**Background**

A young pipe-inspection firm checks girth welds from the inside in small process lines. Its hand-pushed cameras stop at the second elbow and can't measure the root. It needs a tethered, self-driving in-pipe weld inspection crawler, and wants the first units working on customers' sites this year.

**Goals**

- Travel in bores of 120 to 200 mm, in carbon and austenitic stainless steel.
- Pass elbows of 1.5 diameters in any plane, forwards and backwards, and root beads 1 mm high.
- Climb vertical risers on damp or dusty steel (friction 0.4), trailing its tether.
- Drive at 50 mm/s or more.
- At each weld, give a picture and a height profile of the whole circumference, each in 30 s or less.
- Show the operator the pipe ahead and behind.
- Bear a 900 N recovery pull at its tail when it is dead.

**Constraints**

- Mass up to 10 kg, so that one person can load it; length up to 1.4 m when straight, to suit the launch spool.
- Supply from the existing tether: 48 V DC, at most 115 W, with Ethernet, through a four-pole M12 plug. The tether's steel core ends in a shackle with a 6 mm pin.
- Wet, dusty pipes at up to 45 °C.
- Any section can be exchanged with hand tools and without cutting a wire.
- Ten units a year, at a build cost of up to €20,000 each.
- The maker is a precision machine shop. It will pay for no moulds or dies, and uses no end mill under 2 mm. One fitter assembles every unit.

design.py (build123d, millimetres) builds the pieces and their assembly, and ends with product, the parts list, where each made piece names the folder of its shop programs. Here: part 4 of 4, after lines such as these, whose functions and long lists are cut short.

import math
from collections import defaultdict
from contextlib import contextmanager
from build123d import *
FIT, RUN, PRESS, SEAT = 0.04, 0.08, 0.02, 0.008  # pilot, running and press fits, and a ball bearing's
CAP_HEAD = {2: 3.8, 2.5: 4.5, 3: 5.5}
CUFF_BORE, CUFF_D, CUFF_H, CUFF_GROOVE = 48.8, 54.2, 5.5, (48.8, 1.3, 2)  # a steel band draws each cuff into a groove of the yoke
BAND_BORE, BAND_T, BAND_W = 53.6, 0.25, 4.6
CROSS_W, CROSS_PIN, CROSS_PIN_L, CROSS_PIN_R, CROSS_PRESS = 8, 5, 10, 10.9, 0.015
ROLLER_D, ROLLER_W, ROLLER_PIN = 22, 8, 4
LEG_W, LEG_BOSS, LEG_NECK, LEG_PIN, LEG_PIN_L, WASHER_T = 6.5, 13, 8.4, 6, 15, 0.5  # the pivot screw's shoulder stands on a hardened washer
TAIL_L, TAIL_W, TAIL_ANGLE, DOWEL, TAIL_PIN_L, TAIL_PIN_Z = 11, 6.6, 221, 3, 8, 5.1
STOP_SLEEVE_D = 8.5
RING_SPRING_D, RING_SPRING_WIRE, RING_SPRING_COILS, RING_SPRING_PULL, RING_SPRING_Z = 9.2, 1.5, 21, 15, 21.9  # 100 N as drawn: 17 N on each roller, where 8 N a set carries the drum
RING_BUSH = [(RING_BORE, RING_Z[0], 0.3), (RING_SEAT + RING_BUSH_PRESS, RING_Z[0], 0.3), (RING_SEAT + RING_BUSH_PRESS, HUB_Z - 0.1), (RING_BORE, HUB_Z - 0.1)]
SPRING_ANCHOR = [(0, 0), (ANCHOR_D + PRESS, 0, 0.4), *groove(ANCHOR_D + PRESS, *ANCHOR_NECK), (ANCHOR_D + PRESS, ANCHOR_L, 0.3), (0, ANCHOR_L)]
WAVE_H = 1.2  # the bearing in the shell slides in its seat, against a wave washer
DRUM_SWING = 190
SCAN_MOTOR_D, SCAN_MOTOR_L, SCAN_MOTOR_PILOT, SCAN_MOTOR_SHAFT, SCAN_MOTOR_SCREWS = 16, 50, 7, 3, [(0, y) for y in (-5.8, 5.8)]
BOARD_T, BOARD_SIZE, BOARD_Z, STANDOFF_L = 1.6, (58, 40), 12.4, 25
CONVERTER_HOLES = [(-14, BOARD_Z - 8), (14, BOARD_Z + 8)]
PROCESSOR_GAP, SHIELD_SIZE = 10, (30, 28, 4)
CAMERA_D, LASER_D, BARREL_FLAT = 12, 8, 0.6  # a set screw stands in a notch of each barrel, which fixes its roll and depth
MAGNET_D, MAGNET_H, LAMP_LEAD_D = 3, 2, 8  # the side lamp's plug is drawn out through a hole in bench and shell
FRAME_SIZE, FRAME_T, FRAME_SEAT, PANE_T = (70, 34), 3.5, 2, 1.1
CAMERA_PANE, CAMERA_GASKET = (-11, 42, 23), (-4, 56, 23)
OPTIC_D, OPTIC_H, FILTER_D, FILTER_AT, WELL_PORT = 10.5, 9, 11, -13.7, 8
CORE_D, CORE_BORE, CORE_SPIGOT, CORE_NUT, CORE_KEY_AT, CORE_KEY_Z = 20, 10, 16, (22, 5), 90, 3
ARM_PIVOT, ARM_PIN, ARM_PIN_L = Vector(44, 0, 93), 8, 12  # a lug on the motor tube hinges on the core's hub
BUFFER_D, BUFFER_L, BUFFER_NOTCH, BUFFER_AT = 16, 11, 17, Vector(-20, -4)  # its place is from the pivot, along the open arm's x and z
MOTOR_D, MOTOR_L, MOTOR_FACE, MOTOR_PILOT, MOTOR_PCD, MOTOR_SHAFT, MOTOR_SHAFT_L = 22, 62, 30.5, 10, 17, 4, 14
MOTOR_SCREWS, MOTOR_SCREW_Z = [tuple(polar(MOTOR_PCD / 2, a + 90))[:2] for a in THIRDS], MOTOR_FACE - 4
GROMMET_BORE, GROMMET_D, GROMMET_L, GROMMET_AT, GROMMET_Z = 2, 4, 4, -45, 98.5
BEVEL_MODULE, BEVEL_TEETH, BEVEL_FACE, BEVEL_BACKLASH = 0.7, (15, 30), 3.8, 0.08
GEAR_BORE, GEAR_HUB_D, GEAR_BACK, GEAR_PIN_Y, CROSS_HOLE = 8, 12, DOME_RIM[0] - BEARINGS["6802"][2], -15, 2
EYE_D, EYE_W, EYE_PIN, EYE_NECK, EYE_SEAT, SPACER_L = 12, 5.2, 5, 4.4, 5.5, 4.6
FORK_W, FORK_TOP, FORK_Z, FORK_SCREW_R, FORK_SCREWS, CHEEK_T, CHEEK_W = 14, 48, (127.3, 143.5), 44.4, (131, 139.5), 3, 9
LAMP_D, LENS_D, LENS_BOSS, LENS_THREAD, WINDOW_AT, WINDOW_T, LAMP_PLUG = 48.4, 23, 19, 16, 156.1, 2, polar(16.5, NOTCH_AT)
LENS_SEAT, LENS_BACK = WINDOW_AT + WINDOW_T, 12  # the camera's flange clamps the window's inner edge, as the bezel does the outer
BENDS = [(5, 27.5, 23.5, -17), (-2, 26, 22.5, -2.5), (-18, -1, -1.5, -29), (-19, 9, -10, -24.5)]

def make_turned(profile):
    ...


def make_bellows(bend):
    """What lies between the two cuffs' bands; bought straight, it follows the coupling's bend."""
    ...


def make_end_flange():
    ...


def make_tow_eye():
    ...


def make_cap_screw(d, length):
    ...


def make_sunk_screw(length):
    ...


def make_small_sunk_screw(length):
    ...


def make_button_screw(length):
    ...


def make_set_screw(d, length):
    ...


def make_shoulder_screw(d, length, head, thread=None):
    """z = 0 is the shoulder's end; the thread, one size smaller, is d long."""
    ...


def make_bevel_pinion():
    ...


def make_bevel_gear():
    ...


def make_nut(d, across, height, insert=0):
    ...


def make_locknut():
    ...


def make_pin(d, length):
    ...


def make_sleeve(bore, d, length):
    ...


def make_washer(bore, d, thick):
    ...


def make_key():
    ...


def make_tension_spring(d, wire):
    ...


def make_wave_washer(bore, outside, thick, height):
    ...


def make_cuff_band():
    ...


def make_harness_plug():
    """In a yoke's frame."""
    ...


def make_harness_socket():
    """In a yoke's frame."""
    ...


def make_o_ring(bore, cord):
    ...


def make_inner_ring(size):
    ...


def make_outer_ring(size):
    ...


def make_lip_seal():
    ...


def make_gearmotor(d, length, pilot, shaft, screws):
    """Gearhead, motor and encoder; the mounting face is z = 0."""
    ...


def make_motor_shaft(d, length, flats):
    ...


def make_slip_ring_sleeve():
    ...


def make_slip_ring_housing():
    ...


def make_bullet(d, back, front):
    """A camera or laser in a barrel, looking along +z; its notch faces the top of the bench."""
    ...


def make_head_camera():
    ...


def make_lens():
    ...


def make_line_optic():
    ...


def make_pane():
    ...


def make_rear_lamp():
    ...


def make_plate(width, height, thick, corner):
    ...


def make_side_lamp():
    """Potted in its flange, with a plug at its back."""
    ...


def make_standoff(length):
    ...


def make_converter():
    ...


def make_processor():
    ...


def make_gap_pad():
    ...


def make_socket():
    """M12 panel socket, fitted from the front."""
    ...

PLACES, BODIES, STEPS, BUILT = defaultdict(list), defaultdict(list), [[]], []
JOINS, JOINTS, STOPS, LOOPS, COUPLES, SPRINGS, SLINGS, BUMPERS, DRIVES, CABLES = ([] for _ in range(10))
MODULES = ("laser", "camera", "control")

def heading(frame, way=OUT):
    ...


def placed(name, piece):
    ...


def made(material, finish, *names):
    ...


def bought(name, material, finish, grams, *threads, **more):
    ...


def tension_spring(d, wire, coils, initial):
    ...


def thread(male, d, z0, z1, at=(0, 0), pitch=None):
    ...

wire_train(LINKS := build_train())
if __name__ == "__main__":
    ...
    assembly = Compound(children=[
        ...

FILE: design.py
        *placed("Ring bush", make_turned(RING_BUSH)),  # Ring bush
        *placed("Spring anchor", make_turned(SPRING_ANCHOR)),  # Spring anchor
        *placed("Ring spring", make_tension_spring(RING_SPRING_D, RING_SPRING_WIRE)),  # Ring spring
        *placed("End flange", make_end_flange()),  # End flange
        *placed("Bellows 1", make_bellows(BENDS[0])),  # Bellows 1
        *placed("Bellows 2", make_bellows(BENDS[1])),  # Bellows 2
        *placed("Bellows 3", make_bellows(BENDS[2])),  # Bellows 3
        *placed("Bellows 4", make_bellows(BENDS[3])),  # Bellows 4
        *placed("Drive motor", make_gearmotor(MOTOR_D, MOTOR_L, MOTOR_PILOT, MOTOR_SHAFT, MOTOR_SCREWS)),  # Drive motor
        *placed("Drive motor shaft", make_motor_shaft(MOTOR_SHAFT, MOTOR_SHAFT_L, (-1, 1))),  # Drive motor shaft
        *placed("Bevel pinion", make_bevel_pinion()),  # Bevel pinion
        *placed("Bevel gear", make_bevel_gear()),  # Bevel gear
        *placed("Scan motor", make_gearmotor(SCAN_MOTOR_D, SCAN_MOTOR_L, SCAN_MOTOR_PILOT, SCAN_MOTOR_SHAFT, SCAN_MOTOR_SCREWS)),  # Scan motor
        *placed("Scan motor shaft", make_motor_shaft(SCAN_MOTOR_SHAFT, 13, (1,))),  # Scan motor shaft
        *placed("Slip ring sleeve", make_slip_ring_sleeve()),  # Slip ring sleeve
        *placed("Slip ring housing", make_slip_ring_housing()),  # Slip ring housing
        *placed("Bearing 688 inner ring", make_inner_ring("688")),  # Bearing 688 inner ring
        *placed("Bearing 688 outer ring", make_outer_ring("688")),  # Bearing 688 outer ring
        *placed("Bearing 6802 inner ring", make_inner_ring("6802")),  # Bearing 6802 inner ring
        *placed("Bearing 6802 outer ring", make_outer_ring("6802")),  # Bearing 6802 outer ring
        *placed("Bearing 6804 inner ring", make_inner_ring("6804")),  # Bearing 6804 inner ring
        *placed("Bearing 6804 outer ring", make_outer_ring("6804")),  # Bearing 6804 outer ring
        *placed("Bearing F686 inner ring", make_inner_ring("F686")),  # Bearing F686 inner ring
        *placed("Bearing F686 outer ring", make_outer_ring("F686")),  # Bearing F686 outer ring
        *placed("Wave washer", make_wave_washer(27.4, 31.6, 0.3, WAVE_H)),  # Wave washer
        *placed("Lip seal", make_lip_seal()),  # Lip seal
        *placed("O-ring 82x1.5", make_o_ring(82, 1.5)),  # O-ring 82x1.5
        *placed("O-ring 66x1", make_o_ring(66, 1)),  # O-ring 66x1
        *placed("O-ring 59x1.5", make_o_ring(59, 1.5)),  # O-ring 59x1.5
        *placed("O-ring 20x1", make_o_ring(20, 1)),  # O-ring 20x1
        *placed("O-ring 43x2.5", make_o_ring(43, 2.5)),  # O-ring 43x2.5
        *placed("O-ring 19x2.5", make_o_ring(19, 2.5)),  # O-ring 19x2.5
        *placed("O-ring 48x1", make_o_ring(48, 1)),  # O-ring 48x1
        *placed("Bonded seal", make_washer(6.7, 11, 1)),  # Bonded seal
        *placed("Grommet", make_sleeve(GROMMET_BORE, GROMMET_D - FIT, GROMMET_L)),  # Grommet
        *placed("Stop sleeve", make_washer(CAP_HEAD[3], STOP_SLEEVE_D, 3)),  # Stop sleeve
        *placed("Arm buffer", make_washer(ARM_PIN - PRESS, BUFFER_D, BUFFER_L)),  # Arm buffer
        *placed("Bellows cuff", make_washer(CUFF_BORE, CUFF_D, BAND_W)),  # Bellows cuff
        *placed("Cuff band", make_cuff_band()),  # Cuff band
        *placed("Harness plug", make_harness_plug()),  # Harness plug
        *placed("Harness socket", make_harness_socket()),  # Harness socket
        *placed("Head camera", make_head_camera()),  # Head camera
        *placed("Lens", make_lens()),  # Lens
        *placed("Rear lamp", make_rear_lamp()),  # Rear lamp
        *placed("Side camera", make_bullet(CAMERA_D, 14, 2.2)),  # Side camera
        *placed("Side lamp", make_side_lamp()),  # Side lamp
        *placed("Laser", make_bullet(LASER_D, 9, 5)),  # Laser
        *placed("Line optic", make_line_optic()),  # Line optic
        *placed("Receiver", make_bullet(CAMERA_D, 12, 2.2)),  # Receiver
        *placed("Laser pane", make_pane()),  # Laser pane
        *placed("Camera pane", make_plate(*CAMERA_PANE[1:], PANE_T, 1.6)),  # Camera pane
        *placed("Magnet", make_pin(MAGNET_D, MAGNET_H)),  # Magnet
        *placed("Converter", make_converter()),  # Converter
        *placed("Processor", make_processor()),  # Processor
        *placed("Gap pad", make_gap_pad()),  # Gap pad
        *placed("Socket", make_socket()),  # Socket
        *placed("Socket nut", make_nut(16, 19, 3)),  # Socket nut
        *placed("Tow eye", make_tow_eye()),  # Tow eye
        *placed("Locknut", make_locknut()),  # Locknut
        *placed("Core nut", make_nut(CORE_SPIGOT, *CORE_NUT)),  # Core nut
        *placed("Key", make_key()),  # Key
        *placed("Washer M3", make_washer(3.2, 7, WASHER_T)),  # Washer M3
        *placed("Pivot washer", make_washer(LEG_PIN - 0.95, 10, WASHER_T)),  # Pivot washer
        *placed("Arm washer", make_washer(6.05, 12, WASHER_T)),  # Arm washer
        *placed("Cross pin", make_pin(CROSS_PIN, CROSS_PIN_L)),  # Cross pin
        *placed("Tail pin", make_pin(DOWEL, TAIL_PIN_L)),  # Tail pin
        *placed("Spring pin 2x12", make_sleeve(1.2, CROSS_HOLE, 12)),  # Spring pin 2x12
        *placed("Pivot screw", make_shoulder_screw(LEG_PIN, LEG_PIN_L, 9.5)),  # Pivot screw
        *placed("Arm screw", make_shoulder_screw(ARM_PIN, ARM_PIN_L, 13, 6)),  # Arm screw
        *placed("Roller screw", make_shoulder_screw(ROLLER_PIN, 6, 6)),  # Roller screw
        *placed("Idler screw", make_shoulder_screw(ROLLER_PIN, FORK_W + 2 * CHEEK_T, 6)),  # Idler screw
        *placed("Anchor screw", make_shoulder_screw(EYE_PIN, 10, 8)),  # Anchor screw
        *placed("Standoff 25", make_standoff(STANDOFF_L)),  # Standoff 25
        *placed("Standoff 10", make_standoff(PROCESSOR_GAP)),  # Standoff 10
        *placed("Screw M2x5", make_cap_screw(2, 5)),  # Screw M2x5
        *placed("Screw M2x6", make_cap_screw(2, 6)),  # Screw M2x6
        *placed("Screw M2x8", make_cap_screw(2, 8)),  # Screw M2x8
        *placed("Screw M2x12", make_cap_screw(2, 12)),  # Screw M2x12
        *placed("Screw M2x16", make_cap_screw(2, 16)),  # Screw M2x16
        *placed("Screw M2.5x6", make_cap_screw(2.5, 6)),  # Screw M2.5x6
        *placed("Screw M2.5x8", make_cap_screw(2.5, 8)),  # Screw M2.5x8
        *placed("Screw M2.5x12", make_cap_screw(2.5, 12)),  # Screw M2.5x12
        *placed("Screw M3x6", make_cap_screw(3, 6)),  # Screw M3x6
        *placed("Screw M3x10", make_cap_screw(3, 10)),  # Screw M3x10
        *placed("Sunk screw M3x8", make_sunk_screw(8)),  # Sunk screw M3x8
        *placed("Sunk screw M3x16", make_sunk_screw(16)),  # Sunk screw M3x16
        *placed("Sunk screw M2x6", make_small_sunk_screw(6)),  # Sunk screw M2x6
        *placed("Button screw", make_button_screw(6)),  # Button screw
        *placed("Set screw M2x2", make_set_screw(2, 2)),  # Set screw M2x2
        *placed("Set screw M2x3", make_set_screw(2, 3)),  # Set screw M2x3
        *placed("Set screw M3x6", make_set_screw(3, 6)),  # Set screw M3x6
        *placed("Lock nut M3", make_nut(3, 5.5, 2.4, 1.6)),  # Lock nut M3
        *placed("Lock nut M6", make_nut(6, 10, 5.2, 1.8)),  # Lock nut M6
    ])

    DARK, GREY, ORANGE, ALLOY, STAINLESS = "#3c3d40 anodised aluminium", "#77787b anodised aluminium", "#c8641a anodised aluminium", "aluminium 6061-T6", "stainless steel 303"
    HARD_ALLOY, HIGH_TENSILE = "aluminium 7075-T6", "alloy steel 42CrMo4"
    DRIVE_MOTOR = "brushless planetary gear motor 22 mm, 24 V 6 W, 107:1, 60 rpm, with its speed controller and tacho output, 4 mm shaft with two flats"
    BEVEL = "straight bevel {}, module 0.7, {} teeth, of a pair 2:1, hardened steel, {}"
    BELLOWS = "round bellows 72 x 90, cuffs 49, 12 folds, polyurethane rubber 85 Shore A, 2.4 N/mm"
    SCAN_MOTOR = "planetary gear motor 16 mm, 24 V 2 W, 400:1, with encoder"
    SLIP_RING, HEAD_CAMERA = "through-bore slip ring 22 x 36 x 16, 6 ways, 2 A", "sealed camera with M16 x 1 barrel and wide-angle lens, plug at its back, 5 V 1.5 W"

    DRIVEN = {f"{tag} wheel {k}": turn for tag, turn in (("front", -240), ("rear", 240)) for k in (1, 2, 3)}
    STRAIGHTER = {j["name"]: sum(j["range"]) / 4 for j in JOINTS if j["name"].startswith("coupling")}
    OPENED = {**{f"{tag} arm {k}": 11 for tag in ("front", "rear") for k in (1, 2, 3)}, **{f"{tag} {end} arm 1": 32.5 for tag in MODULES for end in ("front", "rear")}}

    product = {
        "name": "In-pipe weld inspection crawler",
        "yearly": 10,
        "pieces": {
            **made(ALLOY, DARK, "Unit flange", "Motor tube", "Motor cap", "Wheel hub", "Traction arm", "Arm cheek", "Head housing", "Idler cheek", "Head plate", "Tail cap", "Guard ring",
                   "Collar", "Motor bracket", "Laser bench", "Camera bench", "Control bench", "Heat bridge", "End flange", "Baffle"),
            **made(ALLOY, GREY, "Laser shell", "Camera shell", "Control shell", "Drum cap", "Control cap"),
            **made(ALLOY, ORANGE, "Bezel", "Laser hood", "Window frame", "Spider", "Link ring"),
            **made(ALLOY, "anodised aluminium", "Strut barrel", "Yoke", "Joint link"),
            **made(ALLOY, "#eeeeee anodised aluminium", "Laser well"),
            **made(HARD_ALLOY, "aluminium", "Scan spine", "Control spine", "Scan gear"),
            **made(HARD_ALLOY, DARK, "Core", "Centring arm"),
            **made(HARD_ALLOY, GREY, "Pivot disc"),
            **made(HARD_ALLOY, ORANGE, "Wheel axle"),
            **made(STAINLESS, "stainless steel", "Strut rod", "Seal sleeve", "Long seal sleeve", "Pinion", "Spring anchor"),
            **made("spring steel", "nickel", "Strut spring"),
            **made("alloy steel 42CrMo4", "nickel", "Tow eye"),
            **made("phosphor bronze", "bronze", "Cross ring", "Ring bush", "Arm bush"),
            **made("brass C360", "brass", "Anchor collar", "Strut post"),
            **made("acetal (POM)", "#303134 plastic", "Roller", "Idler roller"),
            **made("acrylic", "clear", "Lamp window"),
            **made("TPU", "#e08a8a plastic", "Tyre"),
            **made("rubber NBR", "black rubber", "Laser gasket", "Camera gasket"),
            **made("FR4", "green plastic", "Drive board", "Scan board", "Power board"),
            **made("FR4", "white plastic", "Lamp board"),
            **{f"Bellows {k + 1}": bought(BELLOWS, "rubber", "#4a4b4e rubber", 55) for k in range(4)},
            "Bellows cuff": bought(BELLOWS, "rubber", "#4a4b4e rubber", 2.5),
            "Drive motor": bought(DRIVE_MOTOR, "steel", "steel", 105, *[thread(False, 2, 0, -5, at) for at in MOTOR_SCREWS]),
            "Drive motor shaft": bought(DRIVE_MOTOR, "steel C45", "steel", 2),
            "Bevel pinion": bought(BEVEL.format("pinion", BEVEL_TEETH[0], "8 mm k5 journal, 4 mm bore with two flats"), HIGH_TENSILE, "steel", 6),
            "Bevel gear": bought(BEVEL.format("gear", BEVEL_TEETH[1], "8 mm bore, cross-drilled"), HIGH_TENSILE, "steel", 7.5),
            "Scan motor": bought(SCAN_MOTOR, "steel", "steel", 48, *[thread(False, 2, 0, -5, at) for at in SCAN_MOTOR_SCREWS]),
            "Scan motor shaft": bought(SCAN_MOTOR, "steel C45", "steel", 1),
            "Slip ring sleeve": bought(SLIP_RING, "brass", "brass", 10),
            "Slip ring housing": bought(SLIP_RING, "PA6-GF30", "black plastic", 14),
            **{f"Bearing {size} {ring} ring": {"bought": f"BEARING {size}"} for size in ("688", "6802", "6804") for ring in ("inner", "outer")},
            **{f"Bearing F686 {ring} ring": bought("flanged ball bearing F686-2RS, 6 x 13 x 5, stainless", "stainless steel 420", "steel", grams) for ring, grams in (("inner", 0.9), ("outer", 2.1))},
            "Stop sleeve": bought("polyurethane rubber sleeve 5.5 x 8.5 x 3, 95 Shore A", "rubber", "black rubber", 0.12),
            "Arm buffer": bought("polyurethane rubber buffer sleeve 8 x 16 x 11, 95 Shore A", "rubber", "black rubber", 2),
            "Wave washer": bought("wave spring washer 27.4 x 31.6 x 0.3, free height 2.4, 40 N at 1.2", "spring steel", "steel", 0.5, flexible=True),
            "Cuff band": bought("stainless steel band clamp with ball lock, 4.6 x 0.25 x 200", "stainless steel 304", "stainless steel", 2, flexible=True),
            "Ring spring": tension_spring(RING_SPRING_D, RING_SPRING_WIRE, RING_SPRING_COILS, RING_SPRING_PULL),
            "Lip seal": bought("rotary shaft seal 24 x 32 x 4, nbr", "rubber NBR", "black rubber", 1.5),
            **{f"O-ring {size}": {"bought": f"ORING {size}"} for size in ("82x1.5", "66x1", "59x1.5", "48x1", "43x2.5", "20x1", "19x2.5")},
            "Bonded seal": bought("bonded seal M6, 6.7 x 11 x 1, nitrile, 400 bar", "mild steel S235", "zinc steel", 0.3),
            "Grommet": bought("silicone cable grommet, plain sleeve 2 x 4 x 4", "silicone", "black rubber", 0.05),
            "Harness plug": bought("keyed micro circular plug for blind mating, 27 crimp pins, 250 V, 3 A, flange 16", "PBT-GF30", "black plastic", 3),
            "Harness socket": bought("keyed micro circular socket for blind mating, 27 crimp contacts, 250 V, 3 A, 15 x 12", "PBT-GF30", "black plastic", 3),
            "Head camera": bought(HEAD_CAMERA, "aluminium", "black plastic", 16, thread(True, LENS_THREAD, 0, -LENS_BACK)),
            "Lens": bought(HEAD_CAMERA, "glass", "#30363c glass", 0.2),
            "Rear lamp": bought("sealed white panel LED M8 x 1, 24 V 0.5 W", "brass", "chrome", 4, thread(True, 8, 0, -9)),
            "Side camera": bought("barrel camera 12 mm with locating notch, 4K, 5 V 1 W", "aluminium", "black plastic", 8),
            "Side lamp": bought("sealed COB LED lamp 8 x 15 on a flange, white, 140 degrees, plug at its back, 24 V 1 W", "aluminium", "#f0d010 plastic", 1.8),
            "Laser": bought("laser module 8 mm with locating notch, 650 nm, class 2, 5 V 0.3 W", "brass", "black plastic", 6),
            "Line optic": bought("line generator lens, 60 degrees, sealed in a mount 10.5 x 9", "aluminium", "black plastic", 2),
            "Receiver": bought("triangulation camera 12 mm with band filter and locating notch, 5 V 1 W", "aluminium", "black plastic", 7),
            "Laser pane": bought(f"coated round window {FILTER_D} x {PANE_T}", "glass", "clear", 0.3),
            "Camera pane": bought(f"coated window {CAMERA_PANE[1]} x {CAMERA_PANE[2]} x {PANE_T}, toughened", "glass", "clear", 2.7),
            "Magnet": {"bought": "MAGNET 3x2"},
            "Converter": bought("dc-dc converter module 48 V to 24 V, 150 W, sixteenth brick", "aluminium", "black plastic", 32, *[thread(False, 2.5, 0, 5, (y, z - BOARD_Z)) for y, z in CONVERTER_HOLES]),
            "Processor": bought("processor module with Ethernet switch and four camera sockets, 58 x 40, 5 V 4 W", "FR4", "green plastic", 18),
            "Gap pad": bought("soft silicone thermal gap pad 20 x 26 x 2, 3 W/mK, self-adhesive on one side", "silicone", "grey rubber", 3),
            "Socket": bought("sealed M12 panel socket, A-coded, 4 poles, M16 x 1.5 front mount, plug at its back, 250 V, 4 A", "brass", "nickel", 20, thread(True, 16, 0, -15, pitch=1.5)),
            "Socket nut": bought("panel nut M16 x 1.5, 19 across flats", "brass", "nickel", 3, thread(False, 16, 0, 3, pitch=1.5)),
            "Locknut": bought("slotted locknut KM4, M20 x 1, with locking insert", "stainless steel 304", "steel", 19, thread(False, 20, 0, 6)),
            "Key": bought("parallel key DIN6885 A 2 x 2 x 8, steel C45", "steel C45", "steel", 0.25),
            "Core nut": bought("thin hexagon nut M16 x 1, 22 across flats, 5 high, stainless", STAINLESS, "stainless steel", 9, thread(False, CORE_SPIGOT, 0, CORE_NUT[1])),
            "Arm washer": bought("hardened shim ring 6 x 12 x 0.5, DIN 988, zinc flake", "spring steel", "zinc steel", 0.35),
            "Washer M3": {"bought": "ISO7089 M3", "finish": "stainless steel"},
            "Pivot washer": bought("hardened shim ring 5 x 10 x 0.5, DIN 988, zinc flake", "spring steel", "zinc steel", 0.25),
            **{name: bought(f"hardened dowel pin {size}, steel, ISO 8734", "bearing steel 100Cr6", "steel", grams)
               for name, size, grams in (("Cross pin", "5 m6 x 10", 1.5), ("Tail pin", "3 m6 x 8", 0.45))},
            "Spring pin 2x12": bought("slotted spring pin ISO 8752 2 x 12, heavy duty, 2.82 kN", "stainless spring steel 301", "stainless steel", 0.2, flexible=True),
            "Pivot screw": bought("precision shoulder screw 6 x 15, thread M5 x 6, head 9.5, 12.9, zinc flake", HIGH_TENSILE, "zinc steel", 6, thread(True, 5, 0, -6)),
            "Arm screw": bought("precision shoulder screw 8 x 12, thread M6 x 8, head 13, 12.9, black zinc flake", HIGH_TENSILE, "blackened steel", 11, thread(True, 6, 0, -8)),
            "Roller screw": bought("precision shoulder screw 4 x 6, thread M3 x 4, head 6, 12.9, zinc flake", HIGH_TENSILE, "zinc steel", 1.4, thread(True, 3, 0, -4)),
            "Idler screw": bought("precision shoulder screw 4 x 20, thread M3 x 4, head 6, 12.9, zinc flake", HIGH_TENSILE, "zinc steel", 2.8, thread(True, 3, 0, -4)),
            "Anchor screw": bought("precision shoulder screw 5 x 10, thread M4 x 5, head 8, 12.9, yellow zinc", HIGH_TENSILE, "brass", 3.5, thread(True, 4, 0, -5)),
            **{f"Standoff {length}": bought(f"male-female hexagon standoff M2.5 x {length} + 6, 5 across flats, brass", "brass", "brass", 0.18 * length, thread(True, 2.5, 0, -6),
                                            thread(False, 2.5, length, length - 6)) for length in (STANDOFF_L, PROCESSOR_GAP)},
            **{f"Screw {size}": {"bought": f"ISO4762 {size}", "finish": "stainless steel"} for size in ("M2x5", "M2x6", "M2x8", "M2x12", "M2x16", "M2.5x6", "M2.5x8", "M2.5x12", "M3x6", "M3x10")},
            **{f"Sunk screw M3x{length}": bought(f"self-sealing countersunk socket screw M3 x {length}, O-ring under the head, 10.9", HIGH_TENSILE, "blackened steel", 0.2 + 0.045 * length,
                                                 thread(True, 3, -2, -length)) for length in (8, 16)},
            "Button screw": {"bought": "ISO7380 M2.5x6", "finish": "blackened steel"},
            "Sunk screw M2x6": {"bought": "ISO10642 M2x6", "finish": "stainless steel"},
            **{f"Set screw {size}": {"bought": f"ISO4026 {size}"} for size in ("M2x2", "M2x3", "M3x6")},
            **{f"Lock nut {size}": {"bought": f"ISO10511 {size}"} for size in ("M3", "M6")},
        },
        "bodies": {"camera module": [], **BODIES},
        "joins": JOINS,
        "joints": JOINTS,
        "stops": STOPS,
        "loops": LOOPS,
        "couples": COUPLES,
        "springs": SPRINGS,
        "slings": SLINGS,
        "bends": BUMPERS,
        "drives": DRIVES,
        # Rails. 48 V, 2.4 A: tether, socket, yellow cable; on the power board a 3.15 A fuse, a surge diode and 33 uF; converter. The stop button at the surface cuts it.
        # 24 V, 3.5 A of the converter's 6.2 A, over two contacts and two AWG 24 cores: the power board's watchdog switch, which ramps in 2 ms and so charges the other boards'
        # capacitors with under 2.2 A, and a surge diode. Behind it each cable, which also carries CAN, has its own plug and fuse: six cores and 2.5 A for the front and for the
        # rear unit, four cores and 0.5 A for each scan drum. Every controller has a resonator for CAN.
        # 5 V: 2 A on the power board, through a coil that saturates at 5.8 A, for processor and head cameras; 0.6 A on each scan board. 3.3 V: on each board, for its controller and sensors.
        # Drive motors (0.4 A at most, where the controller in each limits it): a five-core lead from the drive board to each, with 24 V, speed, direction and the tacho that counts the distance.
        # Each wheel runs at its own speed, which steers a unit through an elbow.
        # Scan motors and encoders: DRV8870 on each scan board, which chops at 70 mA, or 1 N m at the drum, fed through the slip ring from the drum's own plug; the home switch is on that board.
        # Laser, receiver, side camera and side lamp: plugs of their scan board. Front and rear lamp: a transistor on each drive board.
        # All cameras: blue cables to their sockets on the processor. The tilt sensor is on the power board.
        # Leads are bought with their contacts crimped on, threaded through the ways, and then clicked into their plugs' housings; none is potted.
        # Each module parts from its couplings at a harness plug at either end, in which each power core has two contacts. The cable halves of the boards' plugs are left off
        "cables": CABLES,
        "order": BUILT + STEPS[0],
        "show": [{"light": True, "seconds": 0.3},
                 {"move": {**DRIVEN, **STRAIGHTER}, "seconds": 2.2},
                 {"move": OPENED, "seconds": 0.6},
                 {"move": {"laser drum": DRUM_SWING, "camera drum": DRUM_SWING}, "seconds": 3, "steady": True}],
        "stands": False,
        "mounted": ["Scan spine-2"],  # nothing is bolted down: the pipe carries the train on its wheels and rollers
        "spec": {"grams": 8700, "volts": 48, "watts": 115,
                 "loads": [{"on": "Tow eye-1", "newtons": 900, "way": heading(LINKS[-1])}]},
    }
